Hand-over note after the visit to the airport

The operator of an international airport wants a self-driving robot for its arrivals halls. It goes to a gate, screens passengers for fever, and shows and speaks the health rules. They would take about ten a year.

What they need:
- Height about 1.7 m, to be seen over a queue. At most 90 kg, as two people walk it up a van's ramp.
- It turns round on the spot between belt barriers 750 mm apart.
- 1 m/s, on ramps of 1:12 too. It must be able to stop at 1 m/s² on the way down, and to park there without power.
- 7 hours of patrol on a 25.6 V battery, at 190 W on average. It recharges within 6 hours at their present docks: 15 A, two sprung pins 56 mm apart and 55 mm above the floor.
- It carries 1.5 kg of cameras. From 1 m away they must aim at faces between 1.1 and 2.0 m high. They must also look 150° to either side while the base stands still, and make a quarter turn within 2.5 s.
- A screen of at least 16 inches on a VESA 100 mount.
- It works among the public and will be assessed to ISO 13482. It stops for people and at stair edges. Staff can stop it by hand, and push it away when it's dead.
- Dry halls, wiped down daily with disinfectant.
- One technician changes the battery within 10 minutes.

Price aim: parts and making at most 30,000 euros each, with no more than 15,000 euros of tooling in all.

Our shop is that of any small builder of service robots: machining, welding, printing, wiring and assembly in house. Suppliers nearby do castings, mouldings, sheet metal, profiles, plastic forming, composites, rubber, gears and circuit boards.

The designer's answer:

**A tall body in a 750 mm lane**

The lane and the ramp pull against each other. A body 1.7 m tall wants a long base, and the lane wants a short one. I put two driven wheels at mid-length, so that the robot turns about its own centre. With the axle 160 mm further back, the front corners of the same base would sweep a circle of about 900 mm. A base of 500 x 600 mm would just turn, but it sweeps 732 mm and leaves 9 mm a side for steering error. I settle on 428 x 520 mm with 60 mm corners, which sweeps 625 mm. The screen's lower corners reach further, to 666 mm.

Four swivel casters steady the body, as far out as they can turn inside the skirt. They are fixed to the floor plate and the driven wheels are sprung. The other way round, the body would stand on springs and the head would nod at each stop.

I budget 70 kg, but my running sum is nearer 78 kg with its centre 495 mm up, so I calculate with that. The weight is 765 N. The four wheel springs take 60 N each and the wheel units weigh 80 N, which leaves 445 N on the casters. Driving forward, the front casters trail to 182 mm from the axle, so they hold 445 x 0.182 = 81 N m. A 1 m/s² stop down 1:12 asks 78 x 0.495 x (1 + 0.82) = 70 N m. Stiffer springs would give more grip, but would eat that margin.

Each driven wheel presses on the floor with 160 N. A steady climb takes 64 N plus about 15 N of rolling drag, or 3.3 N m a wheel at 82.5 mm radius. The 150 W hub motors give 5 N m, and 12 N m at peak. I choose them over a motor with a gearbox because they leave the middle of the base to the battery. Their spring-applied brakes must hold 2.6 N m each on the ramp. A pull handle lifts both by cable, so that a dead robot rolls.

At the foot of a ramp the wheels must drop about 8 mm below the casters' line, and they have 10 mm. At a sharp crest they must rise as much, and have 10 mm there too; with 5 a pair of casters would lift and the body nod. The springs, at 2 N/mm, then take 4 x 2 x 8 = 64 N more, which leaves 381 N on the casters, or 69 N m. Astride the crest the body leans half as far as on the ramp, and a stop asks 78 x 0.495 x (1 + 0.41) = 54 N m. Each axle is clamped in a milled aluminium carrier that slides on two steel rods in bronze bushes.

**Energy and the frame**

Seven hours at 190 W is 1,330 Wh. Lead-acid would weigh some 60 kg, which the 90 kg limit rules out. A lithium iron phosphate pack of 25.6 V and 60 Ah weighs 13.5 kg, and 90% of it lasts 1,382 / 190 = 7.3 h. It slides in from the back straight on the floor plate. The whole back of the skirt is its door, held by four screws. The dock's pins press on two nickel-plated brass pads behind windows in that door.

The floor plate is 5 mm steel, because weight is welcome there. The deck above it, on four posts, is 5 mm aluminium. Four spacers carry the torso plate, and on that stands a mast of two 30 x 60 aluminium profiles. I considered a load-bearing shell, but then nothing could be reached without taking the robot apart. A push at the head tips the robot before it reaches 100 N. At the mast's foot that makes 100 x 1.18 = 118 N m, on screws only 30 mm apart from front to back. Two steel gussets carry it to the spacers, which are 200 mm apart: 590 N, shared by two of them. The gussets' flanges also hold the screen, the front panel and the rear hatch.

**A head that looks round and holds still**

At 1 m, faces from 1.1 to 2.0 m high lie 23° below and 25° above a tilt axis at 1,531 mm. I give the tilt 30° each way and the pan 170°. A slip ring would allow endless turning, but it would have to pass Ethernet and USB, and nobody asks for more than 150°. So four cables run up a 25 mm bore in the pan spindle and twist over half a metre. They go on through the idle arm of the yoke and its hollow trunnion.

Both axes use a NEMA 17 stepper of 0.45 N m with a 16:80 toothed belt. At working speed the motor gives 0.37 N m, so the axis has 1.8 N m. Yoke and head, about 7.5 kg at 120 mm, need 0.23 N m to reach 60°/s in half a second. The head weighs about 5 kg, and a steel bar at its back brings the centre of mass to 12 mm from the tilt axis. The unbalance is then at most 0.6 N m. The tilt motor's brake holds 1.2 N m, so the head doesn't drop when its power is cut.

The pan bearings, 35 x 47 x 7, sit 50 mm apart. A 100 N push at the tilt axis loads the upper one with 100 x 290 / 50 = 580 N, against a static rating of more than 3 kN. The head's lower back edge is rounded to 56 mm. A square one would come 135 mm below the axis at full tilt, where the yoke's floor lies at 123.

**Skins for ten a year**

Tooling of 15,000 euros rules out injection moulds for covers this large. The torso has the same knee in front and behind, so one vacuum-formed ABS shell serves left and right from one tool. The tool asks for 1° of draft, and slotted brackets take up the wall's scatter. The base top is formed too. Skirt, door, hatch and front panel are flat sheets bent hot round simple forms. Column, yoke and head covers have bosses and lips inside, so they are laser-sintered in PA12 and painted. Apart from mast and posts, the frame is laser-cut sheet and plate. I keep milling and turning for the display case and for small pieces that need true faces or round seats, such as carriers, housings and spacers.

**Stopping**

Two safety scanners look out through the waist, 328 mm above the floor. Four cliff sensors, two in front and two behind, meet the floor 700 mm beyond the casters, and a stop from 1 m/s takes 500 mm plus 100 mm of delay. One stop button is on the rear hatch. Whoever stands before the robot would have to reach round it for that one, so a second sits in the front panel below the screen, 628 mm above the floor. Either cuts the head's drives at once, slows the wheels, and then opens the contactor.

**Building and servicing**

Wheels, battery guides and drive electronics go on the floor plate, then the deck with its scanners. The mast follows with two like trays of electronics, then pan unit, column, yoke and head. The shells, front panel, screen and hatch close the torso. The skirt slides on from the front, and the battery and its door come last. For service the skirt draws off forward after four screws, with its three leads unplugged.

**Against the brief**

The larger base, the larger battery and the low scan plane asked for below aren't in the model that follows yet, and they hold up its release.

- Height: met, 1,702 mm level and 1,712 at the worst tilt.
- Mass: 70 to 78 kg by estimate; to be weighed.
- Turning: met, 666 mm.
- Speed: met, 695°/s on a 165 mm wheel is 1 m/s.
- Ramp: climbing is met. Stopping needs a grip of 142 / 320 = 0.44, to be tested on the halls' floor. At a sharp crest the wheels want 8 mm of upward travel and have 10. The parking brakes are to be tested.
- Patrol: met with a new battery, 7.3 h at 190 W. Once worn below 1,330 / 1,382 = 96% of its capacity it misses the 7 h, so a larger pack that still charges within 6 h must be worked out before release. Two scanners for the low plane will add 8 W and the heavier base about 4, which would leave 1,382 / 202 = 6.8 h. So the light strips and screen run at half power, which saves 11 W and keeps 1,382 / 191 = 7.2 h; whether the screen still reads well in the halls is to be tested.
- Charging: met with the main switch off, 60 / 15 = 4 h plus the taper. With 143 W of electronics left on, 5.6 A of the 15 would go to them, and a full charge would take 60 / 9.4 = 6.4 h. So in the dock the vision computer, its cameras and the screen switch off, 54 W in all. The other 89 W take 3.5 A, and a charge lasts 60 / 11.5 = 5.2 h plus the taper. With 8 W for the low scanners it will be 60 / 11.2 = 5.4 h plus the taper; to be timed.
- Dock: met, the pads' windows lie 56 mm apart and 55.5 mm up.
- Cameras: range met, 30° and 170°. A quarter turn takes 2.0 s by calculation. Their 1.5 kg is met too: it is part of the head's 5 kg, whose 0.6 N m of unbalance the tilt's 1.8 N m carries.
- Screen: met, 18.5 inches, VESA 100.
- People and stair edges: missed for someone who lies on the floor, below the scanners. For people on their feet the scanners' field reaches 750 mm at full speed. At stairs the cliff sensors see 700 mm ahead and a stop takes 600; both are to be tested.
- Stop by hand: met, from the front and the back. Whether the acrylic round the front button stands a hard blow is to be tested.
- Pushing it when dead: the brake release needs no power; to be tested.
- ISO 13482: missed as it stands, and to be assessed. There is no bumper and no lower scan plane. A child lying down stays below the scanners, so a low scan plane must be added all round; where it fits is to be worked out.
- Disinfectant: to be tested, since alcohol can craze the acrylic panel. If it does, panel and screen bezel must be of another plastic.
- Battery change: to be timed.
- Price: not costed. Parts and making, and the forming tools for torso, base top and bent sheets, are still to be added up against the 30,000 and 15,000 euros. The shared torso tool, bent sheet and printed covers serve it.

The weakest spot is a push. Some 90 to 105 N held at 1.3 m tips the robot by my estimate, and a sudden shove needs less. That is what the small base costs. The base must grow by some 14 mm a side, casters and all, to the 666 mm that the screen sweeps, and its floor plate thicken within 90 kg, with stiffer springs to put the added weight on the wheels. That adds a quarter at most, (196 / 182) x (90 / 78) = 1.24; how much push it must stand, and how stiff the springs must be for the grip, is to be worked out. The torso shells may also thin to about 1.2 mm in places, which I'll measure on the first one; if they do, the sheet must start thicker.

design.py (build123d, millimetres) builds the pieces and their assembly, and ends with product, the parts list, where each made piece names the folder of its shop programs. Its other words: bodies: what moves as one, the first standing still; joins: how the copies of a body hold; joints: a tree, each at 0 in the pose drawn; stops: copies that meet at the end of a range; couples: gears, screws, belts and cables; rolls: how it runs on the floor; springs: their two ends; cables: drawn only; order: each copy with the way it comes from, and how far; show: about six seconds of the product at work; along: threaded on before the wire is fixed; yearly: how many are made in a year; spec: the ratings, loads, sizes and flows of such a product; drives: what moves each axis; tools: tool points with their payload. Part 1 of 4:

FILE: design.py
"""An airport fever-screening and guide robot: a two-wheel base, a torso with a display, and a pan-tilt camera head."""

import math
from functools import cache

from build123d import *


UP, DOWN, RIGHT, LEFT, BACK, FRONT = (0, 0, 1), (0, 0, -1), (1, 0, 0), (-1, 0, 0), (0, 1, 0), (0, -1, 0)
SIDES = (1, -1)
PITCH = {3: 0.5, 4: 0.7, 5: 0.8, 6: 1.0, 8: 1.25}
CLEAR = {3: 3.4, 4: 4.5, 5: 5.5, 6: 6.6, 8: 9.0}
EDGE_BREAK = 0.3  # on cut edges that a hand meets


def pair(x, y):
    return [(x, y), (-x, y)]


def four(x, y, about=(0, 0)):
    return [(about[0] + u, about[1] + v) for u, v in pair(x, -y) + pair(x, y)]


def circle(r, count, start=0):
    return [(r * math.cos(a), r * math.sin(a)) for a in (math.radians(start + 360 * k / count) for k in range(count))]


def level(points, z):
    return [(x, y, z) for x, y in points]


# ---- Pose
PAN, TILT = 28, 7
PAN_RANGE, PAN_STOP, TILT_RANGE, TILT_STOP = 170, 172, 30, 33  # each way from straight ahead

# ---- Base: outside
BASE_W, BASE_D, BASE_R = 428, 520, 60
SKIN, SEAM = 3, 0.4
TOP_Z, TOP_H, TOP_LIP, TOP_BEVEL = 294, 20, 5, 36
SKIRT_Z = 30
SKIRT_H = TOP_Z - SEAM - SKIRT_Z
TOP_DRAFT = 1.5  # on the lip
SONAR_Z, SONAR_D, SONAR_HOLE = 268, 12, 13  # one in each corner
LIGHT_W, LIGHT_H, LIGHT_END = 6, 12, 95

# ---- Base: running gear and frame
WHEEL_D, WHEEL_W, TRACK = 165, 44, 370
AXLE_Z, AXLE_D, AXLE_FLATS, AXLE_END = WHEEL_D / 2, 16, 13, 73
DROOP, BUMP = 10, 10
PLATE_T, SHEET_T, SHEET_R, MOUNT_T = 5, 2, 2, 3
FLOOR_W, FLOOR_D, FLOOR_R, FLOOR_Z = 414, 506, 50, 68
FLOOR_TOP = FLOOR_Z + PLATE_T
WHEEL_WELL, CLAMP_WELL = (154, 92), (96, 28)  # inner edge, half length
CARRIER_X, CARRIER_W, CARRIER_L, CARRIER_H, CARRIER_R = 132, 40, 124, 40, 4
CARRIER_Z = FLOOR_TOP + DROOP
SEAT_W, SEAT_DEEP = AXLE_D + 0.1, 6
CLAMP_L, CLAMP_H, CLAMP_GAP = 50, 24, 1
CLAMP_SCREWS = four(11, 16.5)
ROD_Y, ROD_D, BUSH_D = 45, 12, 16
RODS = four(CARRIER_X, ROD_Y)
POST_D, POST_H, POSTS = 20, 213, four(125, 125)
POST_THREAD, WAIST_THREAD, ROD_THREAD, CLAMP_THREAD = 22, 18, 14, 13  # depths
# 60 N each as fitted, which leaves 445 N on the casters: they hold 81 N m, and a stop at 1 m/s2 down a 1:12 ramp asks 70.
# With the wheels hanging the springs lift the deck by 16, and its screws, which reach 20, draw it down
SPRING_D, SPRING_WIRE, SPRING_COILS, SPRING_FREE = 24, 2.5, 20, 193
SPRING_L = POST_H - DROOP - CARRIER_H
CASTERS, CASTER_HOLES, CASTER_D, CASTER_TRAIL = four(156, 202), four(19, 19), 50, 20  # as far out as they can swivel within the skirt
DECK_W, DECK_D, DECK_R, DECK_Z = 420, 512, 56, FLOOR_TOP + POST_H
DECK_TOP = DECK_Z + PLATE_T
TOP_SCREWS = four(140, 160)
LOOM_Y, LOOM_SLOT = 80, (150, 34)
FLOOR_GLANDS, GLAND_D = [(100, -141), *pair(100, 141)], 20
SKIRT_SCREW_IN, SKIRT_BRACKETS = 14, (100, -112)  # from the skirt's inner face; along the front, along the sides
SKIRT_END, SKIRT_TONGUE_Z, DOOR_TONGUE_Z, DOOR_SCREW_X = 180, (110, 240), 175, 100  # the back and its two corners are the battery door
TONGUE_L, TONGUE_LAP, TONGUE_H = 18, 14, 50
BATTERY_Y, BATTERY_W, BATTERY_L, BATTERY_H, BATTERY_PLAY = 28, 160, 300, 175, 1.5
LEDGE, HOLDER_W = 12, 150  # the battery's case has a hold-down ledge at each end
LEDGE_END = BATTERY_L / 2 + LEDGE
HOLDER_SCREWS = pair(66, -LEDGE_END - 12)
PAD_T, PAD_GAP, STOP_GAP = 5, 3.5, 0.6  # the foam is squeezed by 30%; the front ledge slides free under its lip
GUIDE_Y, GUIDE_L, GUIDE_H, FLARE_L, FLARE, GUIDE_SCREWS = 45, 290, 30, 36, 15, [(13, -127), (13, 127)]
CONTACT_X, CONTACT_Y, CONTACT_W, CONTACT_T, CONTACT_REACH = 28, 232, 24, 2, 23
BLOCK_H, BLOCK_SCREWS, BLOCK_BOSS, CONTACT_WINDOW = 25, [(0, -19), (0, -1)], 1, (30, 20)
SWITCH_AT, SWITCH_H, RELEASE_H, SWITCH_FEET, KNOB_HOLE = (-124, 254), 132, 62, [(0, -42), (20, -42)], 46  # isolator and brake release, left of the battery
SCANNER_Y, SCANNER_W, SCANNER_DROP, SCANNER_BODY, SCANNER_H, HOOD_D = 170, 102, 8, 32, 80, 86  # each scans 50 above its base, in the middle of the waist
SCANNER_FEET, SCANNER_SCREWS, HOOD_HOLE = [*pair(72, 35), (0, -64)], four(35, 35), HOOD_D + 4
WAIST_POSTS, WAIST_H = four(100, 100), 55
WAIST_W, WAIST_D, WAIST_R = 250, 244, 25

# ---- Torso: outside. Heights count from the shells' lower edge
TORSO_Z, TORSO_H, TORSO_X, TORSO_Y, TORSO_R, TORSO_EDGE = 343, 617, 197, 239, 58, 6
KNEE_H, KNEE_R, LEAN = 339, 120, 26
DRAFT = 1  # on the front, back and top of the formed shells
PANEL_W, PANEL_LOW, PANEL_HIGH, PANEL_R, PANEL_TOP_R, PANEL_GAP = 226, 131, 596, 55, 12, 0.5
EYE_H, EYE_SLOT = 220, (22, 12)
GRILLE_H, GRILLE_D, GRILLE_HOLE, GRILLE_PITCH = 551, 66, 3.2, 5.5
SHELL_SCREW_Y, SHELL_SCREW_H = 100, 18
DISPLAY_S, DISPLAY_W, DISPLAY_H, DISPLAY_T, DISPLAY_R, DISPLAY_RIM = 210, 448, 276, 22, 12, 6  # S counts up the slope from the knee
SCREEN_W, SCREEN_H, BEZEL_T, DISPLAY_EDGE = 410, 230, 2, 2

# ---- Torso: frame and back
TORSO_PLATE, PLATE_NOSE = (384, 466, 54), (80, 474, 4)  # the noses back the shells at their seams
SEAM_Y = TORSO_Y + (PANEL_W / 2 + 15) * math.tan(math.radians(DRAFT))
SHELL_TONGUE_H = (36, 88)
FRAME_H = DECK_TOP + WAIST_H + PLATE_T - TORSO_Z
RAIL_X, RAIL_W, RAIL_D, RAIL_L = 70, 30, 60, 885  # 30 x 60 profile with 8 mm slots
RAIL_CORE, RAIL_CORE_Y, RAIL_THREAD, SLOT_W, SLOT_LIP = 6.8, 15, 22, 8.2, 2.2
RAIL_SCREWS = four(RAIL_X, RAIL_CORE_Y)
GUSSET_X, GUSSET_TOP, FOOT_W, FLANGE_W = RAIL_X + RAIL_W / 2, 587, 28, 38
WINDOW_Y, CLIP_H, BARB = 200, 170, 1.5  # the front panel's clips catch in the gussets' windows
GUSSET_SCREWS = four(RAIL_CORE_Y, 215, (0, 292))
GUSSET_FEET = four(100, 200)
PANEL_SCREW_X, HATCH_SCREW_H, CLINCH_D = 102, 217, {4: 5.4, 5: 6.4}
SLOPE_SCREWS = four(PANEL_SCREW_X, 45, (0, DISPLAY_S))
VESA, DISPLAY_PORT = four(50, 50), 36  # VESA 100
BRACKET_T, BRACKET_H, BRACKET_W, BRACKET_L, DISPLAY_BACK, DISPLAY_BEVEL = 2.5, 27, 160, 130, 9, 9
DISPLAY_POCKETS, DISPLAY_SKIN = [(120, 210, 12, at) for at in pair(135, 0)], 4
MONITOR = (430, 254, 11)
SHELL_BRACKET_W, SHELL_BRACKET_SCREWS, SHELL_NUT_H = 36, [(-20, -9), (-20, 9)], SHELL_SCREW_H - FRAME_H
DOOR_SCREWS = pair(DOOR_SCREW_X, FLOOR_Z - SHELL_NUT_H) + pair(DOOR_SCREW_X, DECK_Z - SHELL_NUT_H)
EYE_BACK, EYE_SCREWS, EYE_FEET = -211.5, pair(22, 0), pair(59, 22)
# The cliff sensors look down through the waist and meet the floor 700 beyond the casters and 115 outside them; a stop from 1 m/s takes 600 with its delay
CLIFFS, CLIFF_DIP, CLIFF_SPLAY, CLIFF_RISE, CLIFF_L = four(143, 152), 27, 10, 24, 18
CLIFF_SCREWS, CLIFF_FEET = pair(13, 0), pair(10, 20)
TRAY_W, TRAY_LOW, TRAY_TOP, TRAY_H, TRAY_SCREWS = 164, -150, 196, 207, four(RAIL_X, 135)
SPEAKER_BOX_D, SPEAKER_BOX_L, SPEAKER_SEAT, SPEAKER_LEAD, SPEAKER_SCREWS = 80, 44, 6, -15, circle(33, 4, 45)
FANS, FAN_HOLES = pair(43, 262), four(35.75, 35.75)  # 80 mm fans
STOP_S, FRONT_STOP_H, RESET_X, BUTTON_HOLE = 200, 285, 55, 22.3  # IEC 60947 22 mm operators
ANTENNAS = pair(110, 330)

# ---- Bought electronics: length, width, height, plugs, screws
EAR_T, PLUG_H = 4, 8
CASES = {
    "Wheel driver": (150, 97, 31, 7, 4), "Safety controller": (100, 46, 85, 13, 2), "Contactor": (44, 36, 48, 3, 2), "Head relay": (44, 28, 40, 3, 2),
    "Fuse holder": (44, 22, 22, 3, 2), "Charge diode": (40, 30, 20, 2, 2), "Sensor hub": (84, 44, 18, 6, 2), "Converter": (70, 54, 25, 3, 2),
    "Navigation computer": (130, 110, 50, 8, 4), "Vision computer": (110, 110, 65, 4, 4), "Fuse block": (100, 44, 30, 6, 2),
    "Router": (100, 80, 32, 6, 2), "Network switch": (100, 64, 26, 6, 2), "Amplifier": (80, 56, 24, 4, 2), "Display controller": (100, 44, 20, 4, 2),
}
ON_FLOOR = {  # x, y, turn; clear of the casters' screws
    "Wheel driver": (0, -204, 0), "Safety controller": (-162, -168, 90), "Contactor": (-170, 130, 0), "Head relay": (171, 112, 0),
    "Fuse holder": (-190, 188, 90), "Charge diode": (-140, 170, 0),
}
ON_BACK_TRAY = {"Navigation computer": (0, -62), "Vision computer": (0, 62), "Fuse block": (0, 168)}
ON_FRONT_TRAY = {"Router": (0, 82), "Network switch": (0, 0), "Amplifier": (0, -80), "Display controller": (0, 168)}
HUB_AT = (175, 0)
CONVERTERS = pair(150, 0)  # 19 and 12 V

# ---- The maker's boards
PCB_T, PCB_LIFT = 1.6, 8
POWER_BOARD, POWER_HOLES = (160, 80), four(75, 35) + [(0, -35), (0, 35)]
POWER_AT, POWER_H, POWER_FEET = (172, 180), 97, [(17, -30), (17, 30)]  # upright beside the battery door
POWER_PLUGS = {"in": (-55, -25), "19 V": (-45, 25), "12 V": (-15, 25), "head": (15, 25), "safety": (45, 25),
               "front light": (70, 10), "back light": (70, -5), "dimmer": (70, -20)}
HEAD_BOARD, HEAD_BOARD_H, HEAD_HOLES = (100, 80), 697, four(45, 35)
HEAD_PLUGS = {"24 V": (-30, -33), "CAN": (30, -33), "pan motor": (-30, 33), "pan encoder": (-16, 33), "tilt encoder": (9, 33), "tilt motor": (28, 33)}
BOARD_PLATE, BOARD_PLATE_SCREWS, TIE_Z, TIE_HOLES = (170, 110), four(RAIL_X, 40), 900, 3.5

# ---- Column
COLUMN_W, COLUMN_D, COLUMN_Z, COLUMN_H, CAP_H, CAP_EDGE = 258, 138, 948, 378, 7, 4
COLUMN_FLAT = (COLUMN_W - COLUMN_D) / 2
COLUMN_LUGS, LUG_T, CAP_SCREWS, CAP_BORE = [(117, 0), (-35, 55)], 6, [(30, 61.5), (103.5, -43.5)], 46  # of one half
NECK_D, NECK_H, NECK_WALL = 92, 43.5, 4

# ---- Pan drive. Heights count from the top of the pan plate
PAN_PLATE_T, PAN_GLAND = 6, (30, 46)
PAN_Z = TORSO_Z + FRAME_H + RAIL_L + PAN_PLATE_T
PAN_BEARING, TILT_BEARING = (35, 47, 7), (25, 37, 7)  # 6807 and 6805
PAN_SEATS = (-5, 45)
PAN_BORE, TILT_BORE = PAN_BEARING[1] - 0.02, TILT_BEARING[1] - 0.02  # N7
PAN_JOURNAL, TILT_JOURNAL = PAN_BEARING[0] - 0.02, TILT_BEARING[0] - 0.02  # g6, at its lower end
HOUSING_D, HOUSING_PILOT, HOUSING_SCREWS = 82, 56, circle(35, 4, 45)
SPINDLE_END, SPINDLE_THREAD, SPINDLE_TOP, SPINDLE_PILOT, SPINDLE_BORE = -23, 13, 136, 32, 25
SPINDLE_SCREWS, SPINDLE_DOWEL, SPINDLE_FLAT, FLAT_W = circle(25, 6, 30), (25, 0), 1, 8
BELT_PITCH, BELT_W, BIG_TEETH, SMALL_TEETH, TEETH_W = 3, 9, 80, 16, 12  # HTD 3M
PAN_CENTRES, TILT_CENTRES = 79.6, 71.4  # belts of 315 and 300
PAN_MOTOR_H, TILT_MOTOR_X, TEETH_OUT = 50, 68, 6  # the motors' faces; from there to the teeth
PAN_HUB, TILT_HUB, MOTOR_HUB = (50, 12), (40, 9), (18, 6)
MOTOR_SCREWS, MOTOR_PILOT, MOTOR_FEET = four(15.5, 15.5), 22, four(18, 31)  # NEMA 17
PAN_PIN_R, PAN_PIN_D, TILT_PIN_R, TILT_PIN_D, PIN_PLAY, PIN_PRESS = 31, 6, 30, 8, 1, 0.03
GROOVE_DEEP, GROOVE_SPAN, STOP_SPAN = 7, 2 * PAN_STOP - 2, 2 * TILT_STOP - 2  # the play is 1 degree at each end
READ_HEAD_SCREWS, PAN_READ_R, TILT_READ_R = pair(11, 0), 34, 28

# ---- Yoke and head. Heights count from the tilt axis
TILT_Z = 1531
YOKE_X, YOKE_IN, YOKE_R, YOKE_LOW, YOKE_FLOOR, YOKE_CORNER, YOKE_WALL = 157.5, 129, 57, -181, -123, 55, 2.5
PIVOT_D, PIVOT_SPIGOT = 88, 40
HEAD_X, HEAD_FRONT, HEAD_LOW, HEAD_TOP, HEAD_CORNER, BAND_Z = 114, -62, -98, 171, 55, 97
HEAD_BACK, BROW_R, CROWN_R, NAPE_R, HEAD_EDGE = 100, 35, 50, 56, 4
DEPTH_Z, DEPTH_SLOT = 112, (148, 17)
RING_D, RING_T, RING_SCREWS, RING_THREAD = 158, 8, circle(68, 3, 90), 5.5
RING_GROOVE, RING_GROOVE_W, RING_GROOVE_DEEP = 150, 2, 1
BARREL_D, BARREL_L, BARREL_BORE, BARREL_FLANGE = 104, 28, 72, 112
ARC_R, ARC_SPAN, ARC_W, ARC_DEEP = 47, 36, 3, 1.5
LENS_X, LENS_D, LAMP_Z, LAMP_D = 13, 22, 22, 10

# ---- Yoke core and cradle
CORE_W, ARM_X, ARM_T, BAR_T = 60, 132, 10, 12
BAR_Z = PAN_Z + SPINDLE_TOP - TILT_Z
ARM_FOOT = BAR_Z + BAR_T
ARM_MID = ARM_X + ARM_T / 2
ARM_SCREW_Y, ARM_DOWEL_Y, ARM_NOTCH = 22.5, 14.5, (18, 22)
ARM_DOWELS, ARM_DOWEL_L, ARM_DOWEL_IN, DOWEL_SLOT = four(ARM_MID, ARM_DOWEL_Y), 20, 9, (5, 4.03)
LINER_SCREWS, COVER_SCREWS = pair(60, 18), [(75, BAR_Z + BAR_T / 2), (ARM_MID, -60)]
TRUNNION_D, TRUNNION_END, TRUNNION_FLANGE, TRUNNION_FLAT, TRUNNION_SCREWS = 28, 70, 3, 0.6, circle(20, 4, 45)
CHEEK_X, CHEEK_T, CHEEK_FRONT, CHEEK_LOW, CHEEK_TOP, CHEEK_BORE = 96, 10, -45, -58, 90, 34
CHEEK_OUT = CHEEK_X + CHEEK_T
SHELF_D, SHELF_T, SHELF_SCREW_Y = 50, 8, 15
SHELF_Y, SHELF_Z = CHEEK_FRONT + SHELF_D / 2, (-52, CHEEK_TOP - SHELF_T)
THERMAL_FEET, DEPTH_FEET = four(20, 15), pair(45, -17)
FACE_SCREW_Y, BACK_SCREW_Z, BAND_SCREWS, CHIN_SCREWS = SHELF_Y, 50, pair(60, 85), pair(40, -88)
CODE_RING_D, CODE_RING_GAP, BRAKE_L = 40, 2.5, 28
HEAD_FAN, HEAD_FAN_HOLES, INLET_Y = (0, 50), four(16, 16), range(12, 45, 8)  # a 40 mm fan
TRUNNION_BORE, TRUNNION_FLAT_W, TRUNNION_FLAT_Z = 20, 10, 19  # the bore passes a plug beside three cables
CROSS_PIN_X = TILT_MOTOR_X + TEETH_OUT + TEETH_W + TILT_HUB[1] / 2
BALANCE_AT, BALANCE_D, BALANCE_THREAD = (70, -49), 18, 12

# ---- Outlines of the turned pieces: diameter, height, chamfer
DECK_POST = [(0, 0), (POST_D, 0, 0.5), (POST_D, POST_H, 0.5), (0, POST_H)]
WAIST_SPACER = [(0, 0), (POST_D, 0, 0.5), (POST_D, WAIST_H, 0.5), (0, WAIST_H)]
ROD_STOP = DROOP + CARRIER_H + BUMP
GUIDE_ROD = [(0, 0), (ROD_D - 0.05, 0, 1), (ROD_D - 0.05, ROD_STOP), (BUSH_D, ROD_STOP, 0.3), (BUSH_D, POST_H, 0.5), (0, POST_H)]
HOUSING_TOP = PAN_SEATS[1] + PAN_BEARING[2]
PAN_HOUSING = [(PAN_BORE, PAN_SEATS[0], 0.5), (HOUSING_PILOT, PAN_SEATS[0], 0.5), (HOUSING_PILOT, 0), (HOUSING_D, 0, 0.5),
               (HOUSING_D, HOUSING_TOP, 0.5), (PAN_BORE, HOUSING_TOP, 0.5), (PAN_BORE, PAN_SEATS[1]), (43, PAN_SEATS[1]), (43, PAN_SEATS[0] + PAN_BEARING[2]),
               (PAN_BORE, PAN_SEATS[0] + PAN_BEARING[2])]
SPINDLE_SHOULDER = PAN_MOTOR_H + TEETH_OUT + TEETH_W + PAN_HUB[1]
SPINDLE_FLAT_Z = SPINDLE_SHOULDER - PAN_HUB[1] / 2
NECK_SEAT, NECK_LEDGE = 62, SPINDLE_TOP - NECK_WALL
PAN_SPINDLE = [(SPINDLE_BORE, SPINDLE_END, 1), (PAN_JOURNAL, SPINDLE_END, 1), (PAN_JOURNAL, SPINDLE_SHOULDER), (42, SPINDLE_SHOULDER, 0.5), (42, NECK_LEDGE - 8),
               (68, NECK_LEDGE - 8, 0.5), (68, NECK_LEDGE, 0.5), (NECK_SEAT, NECK_LEDGE), (NECK_SEAT, SPINDLE_TOP, 0.5), (SPINDLE_PILOT - 0.04, SPINDLE_TOP),
               (SPINDLE_PILOT - 0.04, SPINDLE_TOP + 3, 0.5), (SPINDLE_BORE, SPINDLE_TOP + 3, 1)]
SPACER_L = PAN_SEATS[1] - PAN_SEATS[0] - PAN_BEARING[2]  # lapped at assembly until the bearings have no play
BEARING_SPACER = [(35.2, 0, 0.3), (38.5, 0, 0.3), (38.5, SPACER_L, 0.3), (35.2, SPACER_L, 0.3)]
NECK = [(NECK_D - 2 * NECK_WALL, 0, 0.5), (NECK_D, 0, 0.5), (NECK_D, NECK_H, 0.5), (NECK_SEAT + 0.2, NECK_H, 0.5), (NECK_SEAT + 0.2, NECK_H - NECK_WALL, 0.5),
        (NECK_D - 2 * NECK_WALL, NECK_H - NECK_WALL)]
TRUNNION_L, JOURNAL_L = ARM_X + ARM_T - TRUNNION_END, CHEEK_OUT - TRUNNION_END
TRUNNION = [(TRUNNION_BORE, 0, 0.5), (TILT_JOURNAL, 0, 0.5), (TILT_JOURNAL, JOURNAL_L), (TRUNNION_D - 0.03, JOURNAL_L, 0.3), (TRUNNION_D - 0.03, TRUNNION_L), (50, TRUNNION_L, 0.3),
            (50, TRUNNION_L + TRUNNION_FLANGE, 0.3), (TRUNNION_BORE, TRUNNION_L + TRUNNION_FLANGE, 4)]
BALANCE_BAR = [(0, 0), (BALANCE_D, 0, 0.5), (BALANCE_D, 2 * CHEEK_X, 0.5), (0, 2 * CHEEK_X)]
PIVOT_L = YOKE_IN - HEAD_X - 0.6
PIVOT_SPACER = [(TRUNNION_D + 0.2, 0, 0.5), (PIVOT_D, 0, 0.5), (PIVOT_D, PIVOT_L, 0.5), (PIVOT_SPIGOT, PIVOT_L), (PIVOT_SPIGOT, PIVOT_L + ARM_X - YOKE_IN, 0.5),
                (TRUNNION_D + 0.2, PIVOT_L + ARM_X - YOKE_IN, 0.5)]
LENS_RING = [(BARREL_FLANGE + 0.4, 0, 0.3), (RING_D, 0, EDGE_BREAK), (RING_D, RING_T, 2), (BARREL_D + 0.2, RING_T, 0.5), (BARREL_D + 0.2, 2, 0.3), (BARREL_FLANGE + 0.4, 2)]
LENS_BARREL = [(BARREL_BORE, 0, 0.5), (BARREL_FLANGE, 0, 0.3), (BARREL_FLANGE, 2, 0.3), (BARREL_D, 2), (BARREL_D, BARREL_L, 1.5), (87, BARREL_L), (BARREL_BORE, 16)]


# ---- Features that many pieces share
def facing(point, way, across=None):
    """A place at point whose z looks along way."""
    return Plane(point, x_dir=across, z_dir=way).location


def spot(place, point):
    return tuple((place * Pos(*point)).position)


def heading(place, way):
    return tuple(Vector(spot(place, way)) - place.position)


def block(x0, x1, y0, y1, z0, z1, mode=Mode.ADD):
    with Locations(((x0 + x1) / 2, (y0 + y1) / 2, (z0 + z1) / 2)):
        Box(abs(x1 - x0), abs(y1 - y0), abs(z1 - z0), mode=mode)


def holes(d, points, way, depth, mode=Mode.SUBTRACT):
    """Plain holes in a face that looks along way."""
    with Locations(*[facing(p, way) for p in points]):
        Cylinder(d / 2, depth, align=(Align.CENTER, Align.CENTER, Align.MAX), mode=mode)


def bosses(d, points, way, length):
    """Round bosses whose ends lie at points and look along way."""
    holes(d, points, way, length, Mode.ADD)


def chamfered(corners):
    """The points (radius, height) of a turned outline, with its chamfers."""
    points, out = [Vector(c[0] / 2, c[1]) for c in corners], []
    for k, (corner, p) in enumerate(zip(corners, points)):
        beside = (points[k - 1], points[(k + 1) % len(points)])
        out += [p + (q - p).normalized() * corner[2] for q in beside] if len(corner) > 2 else [p]
    return [(round(p.X, 4), round(p.Y, 4)) for p in out]


def turned(corners):
    with BuildPart() as part:
        with BuildSketch(Plane.XZ):
            Polygon(*chamfered(corners), align=None)
        revolve(axis=Axis.Z)
    return part.part


def cut_at(tool, points, way):
    with Locations(*[facing(p, way) for p in points]):
        add(tool, mode=Mode.SUBTRACT)


def blind_threads(size, points, way, depth):
    """Tapped holes, drilled two pitches deeper than their thread."""
    core, end = round(size - PITCH[size] + 0.01, 1), depth + 2 * PITCH[size]
    cut_at(turned([(0, 0), (size, 0), (size, -depth), (core, -depth), (core, -end), (0, -end - 0.3 * core)]), points, way)


def countersunk(size, points, way, depth):
    sink = (2.24 * size - CLEAR[size]) / 2
    cut_at(turned([(0, 0), (2.24 * size, 0), (CLEAR[size], -sink), (CLEAR[size], -depth), (0, -depth)]), points, way)


def lead_in(d, points, way, size=0.5):
    cut_at(turned([(0, 0), (d + 2 * size, 0), (d, -size), (0, -size)]), points, way)


def outline(corners):
    """A polygon through (x, y) or (x, y, corner radius)."""
    with BuildSketch() as sketch:
        Polygon(*[c[:2] for c in corners], align=None)
        for c in corners:
            if len(c) > 2:
                fillet(sketch.vertices().sort_by_distance((c[0], c[1], 0))[0], c[2])
    return sketch.sketch


def strip(line, t, r):
    """The section of a sheet t thick that lies left of line and is bent to an inside radius r."""
    points = [Vector(p) for p in line]
    ways = [(b - a).normalized() for a, b in zip(points, points[1:])]
    near, far = [], []
    for p, a, b in zip(points, ways[:1] + ways, ways + ways[-1:]):
        q, turn = p + Vector(-a.Y - b.Y, a.X + b.X) * (t / (1 + a.dot(b))), a.cross(b).Z
        near.append((p.X, p.Y) + ((r + t * (turn > 0),) if abs(turn) > 1e-6 else ()))
        far.append((q.X, q.Y) + ((r + t * (turn < 0),) if abs(turn) > 1e-6 else ()))
    return outline(near + far[::-1])


def bent(plane, line, t, r, width):
    with BuildSketch(plane) as section:
        add(strip(line, t, r))
    extrude(section.sketch, amount=width / 2, both=True)


def slab(shape, plane, amount, mode=Mode.ADD):
    """A sketch, extruded from plane along its normal."""
    extrude(plane * shape, amount=amount, dir=plane.z_dir, mode=mode)


def rounded(w, h, r, at=(0, 0)):
    with BuildSketch() as sketch:
        with Locations(at):
            RectangleRounded(w, h, r)
    return sketch.sketch


def stadium(length, width, at=(0, 0), turn=0):
    with BuildSketch() as sketch:
        with Locations(at):
            SlotOverall(length, width, rotation=turn)
    return sketch.sketch


def arc_slot(r, middle, span, width):
    with BuildSketch() as sketch:
        Circle(r + width / 2)
        Circle(r - width / 2, mode=Mode.SUBTRACT)
        Polygon((0, 0), *[circle(2 * r, 1, middle + k * span / 4)[0] for k in range(-2, 3)], align=None, mode=Mode.INTERSECT)
        with PolarLocations(r, 2, middle - span / 2, span, endpoint=True):
            Circle(width / 2)
    return sketch.sketch


def ears(name, at=(0, 0)):
    """The screw holes of a bought case."""
    length, width, _, _, screws = CASES[name]
    return four(length / 2 + 6, width / 2 - 10, at) if screws == 4 else [(at[0] + s * (length / 2 + 6), at[1]) for s in SIDES]


def plugs(name):
    """Where the leads leave a bought case."""
    length, _, height, count, _ = CASES[name]
    across = min(count, int(length // 14))
    rows = math.ceil(count / across)
    across = math.ceil(count / rows)
    pitch = min(length // across, 22)
    return [((k % across - (across - 1) / 2) * pitch, (k // across - (rows - 1) / 2) * 20, height + PLUG_H) for k in range(count)]


def keyed_plugs(points, way, across=None):
    """Keyed plugs in their sockets; the leads leave at points."""
    with Locations(*[facing(p, way, across) for p in points]):
        with Locations((0, 0, -PLUG_H / 2)):
            Box(11, 9, PLUG_H)
        with Locations((0, 5, 1 - PLUG_H / 2 - 2)):
            Box(3, 2, PLUG_H - 2)


# ---- Frames that pieces are placed in
SIN, COS = math.sin(math.radians(LEAN)), math.cos(math.radians(LEAN))
HALF_TURN = Rot(0, 0, 180)
BOTH = [Location(), HALF_TURN]
TORSO = Pos(0, 0, TORSO_Z)
SLOPE = Plane((0, -TORSO_Y, KNEE_H), x_dir=RIGHT, z_dir=(0, -COS, SIN))
BELLY = Plane((0, -TORSO_Y, 0), x_dir=RIGHT, z_dir=FRONT)
DISPLAY = TORSO * SLOPE.location * Pos(0, DISPLAY_S, 0)
HATCH_LOW, HATCH_HIGH = TORSO * HALF_TURN * BELLY.location, TORSO * HALF_TURN * SLOPE.location
PAN_BASE = Pos(0, 0, PAN_Z)
SPINDLE = PAN_BASE * Rot(0, 0, PAN)
YOKE = Pos(0, 0, TILT_Z) * Rot(0, 0, PAN)
HEAD = YOKE * Rot(TILT, 0, 0)
FACE = Plane((0, HEAD_FRONT, 0), x_dir=RIGHT, z_dir=FRONT).location
PAN_MOTOR = PAN_BASE * Pos(PAN_CENTRES, 0, PAN_MOTOR_H)
TILT_MOTOR = HEAD * facing((TILT_MOTOR_X, TILT_CENTRES, 0), RIGHT, BACK)
PAN_PULLEY = SPINDLE * Pos(0, 0, PAN_MOTOR_H + TEETH_OUT)
TILT_PULLEY = YOKE * facing((TILT_MOTOR_X + TEETH_OUT, 0, 0), RIGHT, DOWN)
TRUNNIONS = [YOKE * facing((s * TRUNNION_END, 0, 0), (s, 0, 0), across) for s, across in zip(SIDES, (BACK, UP))]
TILT_RING = YOKE * facing((CODE_RING_GAP - CHEEK_X, 0, 0), RIGHT, DOWN)
PAN_READER = PAN_BASE * facing((0, -PAN_READ_R, -PAN_PLATE_T), DOWN, RIGHT)
TILT_READER = HEAD * facing((-CHEEK_X, 0, TILT_READ_R), RIGHT, BACK)
WHEELS = [facing((s * TRACK / 2, 0, AXLE_Z), (s, 0, 0), (0, s, 0)) for s in SIDES]
TRAYS = [TORSO * facing((0, s * RAIL_D / 2, TRAY_H), (0, s, 0), (-s, 0, 0)) for s in SIDES]
BOARD_MOUNT = TORSO * facing((0, -RAIL_D / 2, HEAD_BOARD_H), BACK, LEFT)
POWER_BASE, POWER_MOUNT = Pos(*POWER_AT, FLOOR_TOP), facing((0, 0, POWER_H), LEFT, UP)
POWER_PLACE, HEAD_PLACE = POWER_BASE * POWER_MOUNT * Pos(0, 0, PCB_LIFT), BOARD_MOUNT * Pos(0, 0, PCB_LIFT)
SCANNERS = [turn * Pos(0, -SCANNER_Y, DECK_Z - SCANNER_DROP) for turn in BOTH]
BATTERY = Pos(0, BATTERY_Y, FLOOR_TOP)
GUIDES = [Pos(0, GUIDE_Y, FLOOR_TOP) * turn * Pos(BATTERY_W / 2 + BATTERY_PLAY, 0) for turn in BOTH]
SWITCH_BASE = Pos(*SWITCH_AT, FLOOR_TOP)
ISOLATOR_PLACE, RELEASE_PLACE = (SWITCH_BASE * facing((0, 0, h), BACK, LEFT) for h in (SWITCH_H, RELEASE_H))
STOP_PLACE, RESET_PLACE = HATCH_HIGH * Pos(0, STOP_S), HATCH_HIGH * Pos(RESET_X, STOP_S)
FRONT_STOP = TORSO * BELLY.location * Pos(0, FRONT_STOP_H)  # between the obstacle camera and the display
SPEAKERS = [TORSO * facing((s * (TORSO_X - SKIN), 0, GRILLE_H), (s, 0, 0), BACK) for s in SIDES]
SHELL_BRACKETS = [TORSO * Pos(x, y, FRAME_H) * Rot(0, 0, 90 - math.copysign(90, x)) for x, y in four(TORSO_X - SKIN, SHELL_SCREW_Y)]
ANTENNA_PLACES = [TORSO * facing((s * (TORSO_X - SKIN), y, h), (-s, 0, 0), DOWN) for s in SIDES for y, h in ANTENNAS]
EYE = TORSO * facing((0, EYE_BACK, EYE_H), FRONT, RIGHT)
CASTER_PLACES = [Pos(*c) for c in CASTERS]
CLIFF_BASES = [TORSO * Pos(x, y, FRAME_H) * Rot(0, 0, 180 * (y > 0) - math.copysign(CLIFF_SPLAY, x * y)) for x, y in CLIFFS]
CLIFF_MOUNT = Rot(90 + CLIFF_DIP, 0, 0) * Pos(0, CLIFF_RISE)
CLIFF_PLACES = [base * CLIFF_MOUNT for base in CLIFF_BASES]
CLIP_PLACES = [TORSO * Pos(0, SKIN - TORSO_Y, CLIP_H) * Rot(0, turn, 0) * Pos(GUSSET_X, 0) for turn in (0, 180)]
HEAD_FAN_PLACE = HEAD * facing((HEAD_FAN[0], HEAD_BACK - SKIN, HEAD_FAN[1]), BACK, LEFT)
FAN_PLACES = [HATCH_LOW * Pos(x, h, -SKIN) for x, h in FANS]
CONTACTS = Pos(0, CONTACT_Y, FLOOR_Z - BLOCK_H)
# Places on the skirt's inner face, with y looking outward, or x for the door's brackets
INNER_X, INNER_Y, INNER_R = BASE_W / 2 - SKIN, BASE_D / 2 - SKIN, BASE_R - SKIN
SONARS = [Pos(x, y) * Rot(0, 0, math.degrees(math.atan2(-x / abs(x), y / abs(y)))) * Pos(0, INNER_R) for x, y in four(INNER_X - INNER_R, INNER_Y - INNER_R)]
DOOR_BRACKETS = [facing((x, y, z), DOWN, BACK) for z in (FLOOR_Z, DECK_Z) for x, y in pair(DOOR_SCREW_X, INNER_Y)]
SKIRT_PLACES = [Pos(x, y) * HALF_TURN for x, y in pair(SKIRT_BRACKETS[0], -INNER_Y)]
SKIRT_PLACES += [Pos(x, y) * Rot(0, 0, -90 if x > 0 else 90) for x, y in pair(INNER_X, SKIRT_BRACKETS[1])]
# Tongues stand on a seam with x toward the cover that they are bonded to: four on the skirt, two on the door, two on each torso shell
TONGUES = [facing((s * INNER_X, SKIRT_END, z), (0, 0, -s * v), (0, v, 0)) for v, heights in ((-1, SKIRT_TONGUE_Z), (1, [DOOR_TONGUE_Z])) for s in SIDES for z in heights]
TONGUES += [TORSO * turn * Pos(0, 0, h) * Rot(flip, 0, 0) * Pos(0, SEAM_Y - SKIN) * Rot(0, 0, -DRAFT) for turn in BOTH for h, flip in zip(SHELL_TONGUE_H, (0, 180))]
CASE_PLACES = [(name, Pos(x, y, FLOOR_TOP) * Rot(0, 0, turn)) for name, (x, y, turn) in ON_FLOOR.items()] + [("Sensor hub", facing((*HUB_AT, DECK_Z), DOWN, BACK))]
CASE_PLACES += [("Converter", TORSO * Pos(x, y, FRAME_H) * Rot(0, 0, 90)) for x, y in CONVERTERS]
CASE_PLACES += [(name, tray * Pos(*at, PLATE_T)) for tray, units in zip(TRAYS, (ON_BACK_TRAY, ON_FRONT_TRAY)) for name, at in units.items()]
GRILLE = [(u, v) for row in range(-7, 8) for k in range(-7, 8)
          if math.hypot(u := (k + row % 2 / 2) * GRILLE_PITCH, v := row * GRILLE_PITCH * math.sqrt(3) / 2) <= (GRILLE_D - GRILLE_HOLE) / 2 + 0.5]


def cases(*names):
    return [place for name, place in CASE_PLACES if name in names]


def case_screws(*names):
    return [place * Pos(*p, EAR_T) for name, place in CASE_PLACES if name in names for p in ears(name)]


def plan(places, points):
    """Where points of each of places lie, seen from above."""
    return [spot(place, p)[:2] for place in places for p in points]


# ---- Base
def floor_blank():
    with BuildPart() as part:
        slab(rounded(FLOOR_W, FLOOR_D, FLOOR_R), Plane.XY, PLATE_T)
        for s in SIDES:
            for (edge, half), r in ((WHEEL_WELL, 8), (CLAMP_WELL, 3)):
                slab(rounded(200, 2 * half, r, (s * (edge + 100), 0)), Plane.XY, PLATE_T, Mode.SUBTRACT)
        brackets = plan([POWER_BASE], POWER_FEET) + plan([SWITCH_BASE], SWITCH_FEET) + plan(DOOR_BRACKETS[:2], SHELL_BRACKET_SCREWS)
        for d, points in (
            (CLEAR[8], POSTS), (CLEAR[6], RODS), (GLAND_D, FLOOR_GLANDS),
            (5, brackets + plan([BATTERY * turn for turn in BOTH], HOLDER_SCREWS) + plan(GUIDES, GUIDE_SCREWS) + plan(CASTER_PLACES, CASTER_HOLES)),
            (4, plan(case_screws(*ON_FLOOR), [(0, 0)]) + plan(SKIRT_PLACES, [(0, -SKIRT_SCREW_IN)]) + plan([CONTACTS], BLOCK_SCREWS)),
        ):
            holes(d, level(points, PLATE_T), UP, PLATE_T)
    return part.part


def make_floor_plate():
    """Its rim is broken on both faces, for hands that reach under the skirt or in at the battery door."""
    with BuildPart() as part:
        add(floor_blank())
        chamfer([edge for face in part.faces().filter_by(Plane.XY) for edge in face.outer_wire().edges()], EDGE_BREAK)
    return part.part


def make_deck():
    """The scanners hang under it. Each is levelled, or lowered and taken out, with the skirt or the door off."""
    with BuildPart() as part:
        slab(rounded(DECK_W, DECK_D, DECK_R), Plane.XY, PLATE_T)
        slab(stadium(*LOOM_SLOT, (0, LOOM_Y)), Plane.XY, PLATE_T, Mode.SUBTRACT)
        slab(rounded(130, 110, 15, (0, -25)), Plane.XY, PLATE_T, Mode.SUBTRACT)
        for s in SIDES:
            slab(rounded(SCANNER_W + 22, SCANNER_W + 6, 8, (0, s * SCANNER_Y)), Plane.XY, PLATE_T, Mode.SUBTRACT)
        for d, points in (
            (CLEAR[8], POSTS + WAIST_POSTS), (CLEAR[6], RODS), (5, plan(DOOR_BRACKETS[2:], SHELL_BRACKET_SCREWS)),
            (4, TOP_SCREWS + plan(SCANNERS, SCANNER_FEET) + plan(cases("Sensor hub"), ears("Sensor hub"))),
        ):
            holes(d, level(points, PLATE_T), UP, PLATE_T)
    return part.part


def pillar(corners, size, depth):
    with BuildPart() as part:
        add(turned(corners))
        blind_threads(size, [(0, 0, 0)], DOWN, depth)
        blind_threads(size, [(0, 0, corners[-1][1])], UP, depth)
    return part.part


def make_deck_post():
    return pillar(DECK_POST, 8, POST_THREAD)


def make_waist_spacer():
    return pillar(WAIST_SPACER, 8, WAIST_THREAD)


def make_guide_rod():
    """Its shoulder is the suspension's upper stop."""
    return pillar(GUIDE_ROD, 6, ROD_THREAD)


def make_wheel_carrier():
    with BuildPart() as part:
        slab(rounded(CARRIER_W, CARRIER_L, CARRIER_R), Plane.XY, CARRIER_H)
        block(-CARRIER_W, CARRIER_W, -SEAT_W / 2, SEAT_W / 2, 0, SEAT_DEEP, Mode.SUBTRACT)
        holes(BUSH_D, [(0, s * ROD_Y, 0) for s in SIDES], DOWN, CARRIER_H)
        lead_in(BUSH_D, [(0, s * ROD_Y, 0) for s in SIDES], DOWN)
        blind_threads(6, level(CLAMP_SCREWS, 0), DOWN, CLAMP_THREAD)
    return part.part


def make_axle_clamp():
    """It bears on the axle's flat alone, and its screws are tightened to 10 N m."""
    with BuildPart() as part:
        slab(rounded(CARRIER_W, CLAMP_L, CARRIER_R), Plane.XY, -CLAMP_H)
        block(-CARRIER_W, CARRIER_W, -SEAT_W / 2, SEAT_W / 2, 0, -SEAT_DEEP, Mode.SUBTRACT)
        holes(CLEAR[6], level(CLAMP_SCREWS, 0), UP, CLAMP_H)
    return part.part


def make_wheel_spring():
    return sleeve(SPRING_D - 2 * SPRING_WIRE, SPRING_D, SPRING_L)


def make_battery_guide():
    """The battery slides on the bare floor plate between two of these; their flared ends take it in from 9 aside."""
    foot, end = SHEET_T + SHEET_R, GUIDE_L / 2
    x, y = circle(FLARE_L, 1, 90 - FLARE)[0]
    with BuildPart() as part:
        slab(strip([(x, end + y), (0, end), (0, -end), (x, -end - y)], SHEET_T, SHEET_R), Plane.XY.offset(foot), GUIDE_H - foot)
        for u, v in GUIDE_SCREWS:
            bent(Plane.XZ.offset(-v), [(0, foot + 2), (0, 0), (u + 8, 0)], SHEET_T, SHEET_R, 26)
        holes(CLEAR[5], level(GUIDE_SCREWS, 0), DOWN, SHEET_T)
    return part.part


def ledge_clamp(gap):
    """Reaches over a ledge of the battery; its slots take up the battery's length."""
    lip = LEDGE + gap
    with BuildPart() as part:
        bent(Plane.YZ, [(-LEDGE_END - 20, 0), (-LEDGE_END, 0), (-LEDGE_END, lip), (LEDGE - 1 - LEDGE_END, lip)], SHEET_T, SHEET_R, HOLDER_W)
        for at in HOLDER_SCREWS:
            slab(stadium(8, CLEAR[5], at, 90), Plane.XY, SHEET_T, Mode.SUBTRACT)
    return part.part


def make_battery_stop():
    return ledge_clamp(STOP_GAP)


def make_battery_holder():
    """Its screws draw the pad down on the rear ledge; with them out, nothing grips the battery."""
    return ledge_clamp(PAD_GAP)


def make_switch_bracket():
    """Carries the isolator and the brake release, so that the door comes off without them."""
    tip = plan(DOOR_BRACKETS[1:2], SHELL_BRACKET_SCREWS)
    with BuildPart() as part:
        bent(Plane.YZ, [(-52, 0), (0, 0), (0, SWITCH_H + 30)], MOUNT_T, MOUNT_T, 56)
        holes(CLEAR[5], level(SWITCH_FEET, 0), DOWN, MOUNT_T)
        holes(8, [(min(tip)[0] - SWITCH_AT[0], min(tip)[1] - SWITCH_AT[1], 0)], DOWN, MOUNT_T)  # clears a screw's tip
        holes(BUTTON_HOLE, [(0, 0, SWITCH_H), (0, 0, RELEASE_H)], BACK, MOUNT_T)
    return part.part


def make_power_bracket():
    length, width = POWER_BOARD
    with BuildPart() as part:
        bent(Plane.XZ, [(0, POWER_H + length / 2 + 3), (0, 0), (26, 0)], MOUNT_T, MOUNT_T, width + 6)
        holes(CLEAR[5], level(POWER_FEET, 0), DOWN, MOUNT_T)
        holes(3, [spot(POWER_MOUNT, p) for p in POWER_HOLES], LEFT, MOUNT_T)
    return part.part


def make_contact_block():
    with BuildPart() as part:
        side = outline([(-25, 0), (CONTACT_REACH - CONTACT_T, 0, 3), (CONTACT_REACH - CONTACT_T, BLOCK_H), (-25, BLOCK_H)])
        extrude(Plane.YZ * side, amount=CONTACT_X + CONTACT_W / 2 + 4, both=True)
        for s in SIDES:
            slab(rounded(30, 32, 3, (s * 25, -5)), Plane.XY.offset(11), BLOCK_H, Mode.SUBTRACT)
            block(s * 7, s * 13, -20, 10, 0, -2)  # ribs that keep the contacts square
        bosses(10, level(BLOCK_SCREWS, -BLOCK_BOSS), DOWN, BLOCK_BOSS)  # keep the screws' tips out of the battery's way
        holes(CLEAR[4], level(BLOCK_SCREWS, -BLOCK_BOSS), DOWN, BLOCK_H + BLOCK_BOSS)
        holes(5, level(pair(CONTACT_X, 0), 0), DOWN, 8)
    return part.part

def make_charging_contact():
    """A fixed pad, backed by the block; the dock's sprung pin presses on it through the battery door."""
    with BuildPart() as part:
        bent(Plane.YZ, [(-10, -CONTACT_T), (CONTACT_REACH, -CONTACT_T), (CONTACT_REACH, 21)], CONTACT_T, SHEET_R, CONTACT_W)
        holes(CLEAR[4], [(0, 0, 0)], UP, CONTACT_T)
    return part.part


def make_scanner_plate():
    corners = [(-46, -46, 6), (-14, -74, 6), (14, -74, 6), (46, -46, 6), (82, 26, 6), (82, 46, 6), (-82, 46, 6), (-82, 26, 6)]
    with BuildPart() as part:
        slab(outline(corners), Plane.XY, MOUNT_T)
        holes(CLEAR[4], level(SCANNER_FEET + SCANNER_SCREWS, MOUNT_T), UP, MOUNT_T)
    return part.part


def skirt_wall(side):
    """The base's wall in front of its seams (-1) or behind them (1)."""
    with BuildPart() as part:
        with BuildSketch():
            RectangleRounded(BASE_W, BASE_D, BASE_R)
            RectangleRounded(2 * INNER_X, 2 * INNER_Y, INNER_R, mode=Mode.SUBTRACT)
        extrude(amount=SKIRT_H)
        for place in SONARS:
            holes(SONAR_HOLE, [spot(place, (0, SKIN + 1, SONAR_Z - SKIRT_Z))], heading(place, BACK), SKIN + 3)
        split(bisect_by=Plane((0, SKIRT_END + side * SEAM / 2, 0), z_dir=(0, side, 0)))
    return part.part


def make_skirt():
    """Front and sides. With the robot on the floor a hexagon key reaches its four screws, and it draws off forward."""
    return skirt_wall(-1)


def make_battery_door():
    with BuildPart() as part:
        add(skirt_wall(1))
        for x, z in pair(CONTACT_X, FLOOR_Z - BLOCK_H / 2 - SKIRT_Z):
            slab(rounded(*CONTACT_WINDOW, 3, (x, z)), Plane.XZ, -BASE_D, Mode.SUBTRACT)  # for the dock's pins
        holes(KNOB_HOLE, [(SWITCH_AT[0], BASE_D / 2, FLOOR_TOP + h - SKIRT_Z) for h in (SWITCH_H, RELEASE_H)], BACK, SKIN)
        countersunk(4, [(x, BASE_D / 2, z - SKIRT_Z) for x, z in DOOR_SCREWS], BACK, SKIN)
    return part.part


def make_seam_tongue():
    """Bonded behind one edge of a seam, it reaches behind the other and keeps the two flush."""
    section = [(TONGUE_L, 0), (SEAM / 2, 0), (SEAM / 2, -0.15), (-TONGUE_LAP, -1.2), (-TONGUE_LAP, -SKIN), (TONGUE_L, -SKIN)]
    with BuildPart() as part:
        slab(outline(section), Plane.XY.offset(-TONGUE_H / 2), TONGUE_H)
    return part.part


def make_skirt_bracket():
    with BuildPart() as part:
        slab(outline([(0, 0), (-23, 0), (-23, -5), (-3, -26), (0, -26)]), Plane.YZ.offset(-15), 30)
        block(-11, 11, -3, -30, -5, -30, Mode.SUBTRACT)
        holes(CLEAR[4], [(0, -SKIRT_SCREW_IN, 0)], UP, 5)
    return part.part


def base_top_body(wall=0, below=0):
    """The base top's outside, or the room that lies wall inside it."""
    slope = math.atan2(TOP_H - TOP_LIP, TOP_BEVEL)
    lip, inset = TOP_LIP - wall * math.tan(math.pi / 4 - slope / 2), TOP_BEVEL + wall * math.tan(slope / 2)
    rim = wall - below * math.tan(math.radians(TOP_DRAFT))
    with BuildPart() as part:
        extrude(Plane.XY.offset(-below) * rounded(BASE_W - 2 * rim, BASE_D - 2 * rim, BASE_R - rim), amount=below + TOP_H - wall, taper=TOP_DRAFT)
        top = part.faces().sort_by(Axis.Z)[-1]
        chamfer(top.edges(), inset - wall, TOP_H - wall - lip, reference=top)
        fillet(part.edges().filter_by(lambda e: abs(e.center().Z - lip) < 0.5), 4 - wall)
        fillet(part.edges().group_by(Axis.Z)[-1], 10 - wall)
    return part.part


def make_base_top():
    with BuildPart() as part:
        add(base_top_body())
        add(base_top_body(SKIN, 1), mode=Mode.SUBTRACT)
        slab(stadium(*LOOM_SLOT, (0, LOOM_Y)), Plane.XY, TOP_H, Mode.SUBTRACT)
        holes(HOOD_HOLE, level(plan(SCANNERS, [(0, 0)]), TOP_H), UP, SKIN)
        holes(POST_D + 2, level(WAIST_POSTS, TOP_H), UP, SKIN)
        holes(CLEAR[4], level(TOP_SCREWS, TOP_H), UP, SKIN)
    return part.part


def make_waist_cover():
    height = DECK_TOP + WAIST_H - TOP_Z - TOP_H - SEAM / 2
    with BuildPart() as part:
        slab(rounded(WAIST_W, WAIST_D, WAIST_R), Plane.XY, height)
        slab(rounded(WAIST_W - 5, WAIST_D - 5, WAIST_R - 2.5), Plane.XY, height, Mode.SUBTRACT)
        for x, y in WAIST_POSTS:
            block(x, math.copysign(WAIST_W / 2 - 1, x), y - 1.5, y + 1.5, 0, height)
        bosses(POST_D + 6, level(WAIST_POSTS, height), UP, height)
        holes(POST_D + 0.6, level(WAIST_POSTS, height), UP, height)
        lead_in(POST_D + 0.6, level(WAIST_POSTS, 0), DOWN, 1)
    return part.part


def circuit_board(size, mounts):
    with BuildPart() as part:
        slab(rounded(*size, 3), Plane.XY, PCB_T)
        holes(3.2, level(mounts, PCB_T), UP, PCB_T)
    return part.part


def make_power_board():
    return circuit_board(POWER_BOARD, POWER_HOLES)


def make_pan_tilt_board():
    return circuit_board(HEAD_BOARD, HEAD_HOLES)


# ---- Torso
def make_torso_plate():
    with BuildPart() as part:
        slab(rounded(*TORSO_PLATE), Plane.XY, PLATE_T)
        slab(rounded(*PLATE_NOSE), Plane.XY, PLATE_T)
        slab(stadium(*LOOM_SLOT, (0, LOOM_Y)), Plane.XY, PLATE_T, Mode.SUBTRACT)
        for x, y in four(156, 56) + four(156, 70):
            slab(stadium(50, 7, (x, y)), Plane.XY, PLATE_T, Mode.SUBTRACT)  # air inlets
        for base in CLIFF_BASES:  # notches for the cliff sensors' beams
            slab(rounded(24, 80, 5, (0, -72)), Plane((*spot(base, (0, 0))[:2], 0), x_dir=heading(base, RIGHT), z_dir=UP), PLATE_T, Mode.SUBTRACT)
        for d, points in (
            (HOOD_HOLE, plan(SCANNERS, [(0, 0)])), (CLEAR[8], WAIST_POSTS + RAIL_SCREWS), (4, plan(cases("Converter"), ears("Converter")) + plan(CLIFF_BASES, CLIFF_FEET)),
            (5, GUSSET_FEET + plan(SHELL_BRACKETS, SHELL_BRACKET_SCREWS) + plan([Pos(0, EYE_BACK)], EYE_FEET)),
        ):
            holes(d, level(points, PLATE_T), UP, PLATE_T)
    return part.part


def rail_section():
    half = RAIL_W / 2
    side = [(SLOT_W / 2, half + 1), (SLOT_W / 2, half - SLOT_LIP), (8.2, half - SLOT_LIP), (8.2, half - 4.8), (4, half - 9)]
    slot = outline(side + [(-x, y) for x, y in side[::-1]])
    with BuildSketch() as sketch:
        RectangleRounded(RAIL_W, RAIL_D, 2)
        for s in SIDES:
            with Locations(*[Pos(0, s * RAIL_CORE_Y) * Rot(0, 0, turn) for turn in (90, -90, 90 - s * 90)]):
                add(slot, mode=Mode.SUBTRACT)
            with Locations((0, s * RAIL_CORE_Y)):
                Circle(RAIL_CORE / 2, mode=Mode.SUBTRACT)
        RectangleRounded(25, 9, 1, mode=Mode.SUBTRACT)
    return sketch.sketch


def make_mast_rail():
    with BuildPart() as part:
        extrude(rail_section(), amount=RAIL_L)
        holes(8, [(0, s * RAIL_CORE_Y, 0) for s in SIDES], DOWN, RAIL_THREAD)
        holes(8, [(0, s * RAIL_CORE_Y, RAIL_L) for s in SIDES], UP, RAIL_THREAD)
    return part.part


def make_gusset():
    """Braces the mast; its flanges carry the front panel, the display and the hatch, and back the edges of the shells' windows."""
    inset = SKIN + SHEET_T + SHEET_R
    edge, knee, foot = TORSO_Y - inset, KNEE_H - inset * math.tan(math.radians(LEAN / 2)), FRAME_H + SHEET_T + SHEET_R
    top = edge - (GUSSET_TOP - knee) * SIN / COS
    x = PANEL_SCREW_X - GUSSET_X

    def flange(middle, way, length, width=FLANGE_W):
        plane = Plane(middle, x_dir=way, z_dir=Vector(way).cross(Vector(RIGHT)))
        bent(plane, [(-6, 0), (0, 0), (0, width)], SHEET_T, SHEET_R, length)

    with BuildPart() as part:
        slab(outline([(-edge, foot, 5), (edge, foot, 5), (edge, knee), (top, GUSSET_TOP), (-top, GUSSET_TOP), (-edge, knee)]), Plane.YZ, SHEET_T)
        flange((0, 0, FRAME_H), DOWN, 430, FOOT_W)
        for s, turn in zip(SIDES, (HALF_TURN, Location())):
            belly, slope = turn * BELLY.location, turn * SLOPE.location
            flange(spot(belly, (0, 210, -SKIN)), heading(belly, UP), 190)
            flange(spot(slope, (0, 154, -SKIN)), heading(slope, UP), 236)
            holes(CLINCH_D[5], [spot(belly, (-s * x, HATCH_SCREW_H, -SKIN))], heading(belly, UP), SHEET_T)
            holes(CLINCH_D[5], [spot(slope, (-s * x, v, -SKIN)) for _, v in SLOPE_SCREWS[::2]], heading(slope, UP), SHEET_T)
            for window in ([(55, 45), (WINDOW_Y, 45), (WINDOW_Y, 290), (55, 290)], [(55, 325), (WINDOW_Y, 325), (115, 500), (55, 500)]):
                slab(outline([(s * y, h, 15) for y, h in window]), Plane.YZ, SHEET_T, Mode.SUBTRACT)
            slab(rounded(30, 34, 3, (s * 40, GRILLE_H)), Plane.YZ, SHEET_T, Mode.SUBTRACT)
        holes(CLEAR[5], [(0, y, h) for y, h in GUSSET_SCREWS], LEFT, SHEET_T)
        for size, points in ((8, WAIST_POSTS), (5, GUSSET_FEET)):
            holes(CLEAR[size], [(u - GUSSET_X, v, FRAME_H) for u, v in points[::2]], DOWN, SHEET_T)
    return part.part


def make_shell_bracket():
    """Four hold the torso's shells, and four the battery door. The slots set it to the wall as formed."""
    with BuildPart() as part:
        bent(Plane.XZ, [(-30, 0), (0, 0), (0, 22)], SHEET_T, SHEET_R, SHELL_BRACKET_W)
        for at in SHELL_BRACKET_SCREWS:
            slab(stadium(CLEAR[5] + 4, CLEAR[5], at), Plane.XY, SHEET_T, Mode.SUBTRACT)
        holes(CLINCH_D[4], [(0, 0, SHELL_NUT_H)], RIGHT, SHEET_T)
    return part.part


def make_cliff_bracket():
    with BuildPart() as part:
        bent(Plane.YZ, [circle(CLIFF_RISE + 13, 1, 90 + CLIFF_DIP)[0], (0, 0), (28, 0)], SHEET_T, SHEET_R, 36)
        holes(CLEAR[4], level(CLIFF_FEET, 0), DOWN, SHEET_T)
        for d, points in ((CLEAR[3], CLIFF_SCREWS), (17, [(0, 0)])):
            holes(d, [spot(CLIFF_MOUNT, p) for p in points], heading(CLIFF_MOUNT, UP), SHEET_T)
    return part.part


def make_camera_bracket():
    """Stands astride the front scanner."""
    rise, foot, x = EYE_H - FRAME_H, SHEET_T + SHEET_R, EYE_FEET[0][0]
    half = [(30, 20, 5), (x - 11, foot + 4), (x - 11, foot), (x + 11, foot), (x + 11, 20, 10), (30, 90, 20), (30, rise + 14, 3)]
    with BuildPart() as part:
        slab(outline(half + [(-c[0], *c[1:]) for c in half[::-1]]), Plane.XZ, -SHEET_T)
        for s in SIDES:
            bent(Plane.YZ.offset(s * x), [(0, foot + 2), (0, 0), (34, 0)], SHEET_T, SHEET_R, 22)
        holes(CLEAR[5], level(EYE_FEET, 0), DOWN, SHEET_T)
        holes(CLEAR[3], [(x, 0, rise) for x, _ in EYE_SCREWS], FRONT, SHEET_T)
        holes(18, [(0, 0, rise)], FRONT, SHEET_T)
    return part.part


def make_electronics_tray():
    with BuildPart() as part:
        slab(rounded(TRAY_W, TRAY_TOP - TRAY_LOW, 6, (0, (TRAY_TOP + TRAY_LOW) / 2)), Plane.XY, PLATE_T)
        holes(CLEAR[5], level(TRAY_SCREWS, 0), DOWN, PLATE_T)
        holes(4, level(sorted({p for name, at in (ON_BACK_TRAY | ON_FRONT_TRAY).items() for p in ears(name, at)}), 0), DOWN, PLATE_T)
    return part.part


def make_board_plate():
    """Its tongue grips the head's cables on the pan axis; above it they twist by 350 degrees a metre at most."""
    drop, axis = TORSO_Z + HEAD_BOARD_H - TIE_Z, MOUNT_T + RAIL_D / 2
    with BuildPart() as part:
        slab(rounded(*BOARD_PLATE, 6), Plane.XY, MOUNT_T)
        bent(Plane.YZ, [(-drop - MOUNT_T, axis + 18), (-drop - MOUNT_T, 0), (0, 0)], MOUNT_T, MOUNT_T, 40)
        holes(GLAND_D, [(0, -drop, axis)], BACK, MOUNT_T)
        holes(CLEAR[5], level(BOARD_PLATE_SCREWS, 0), DOWN, MOUNT_T)
        holes(3, level(HEAD_HOLES, 0), DOWN, MOUNT_T)
    return part.part
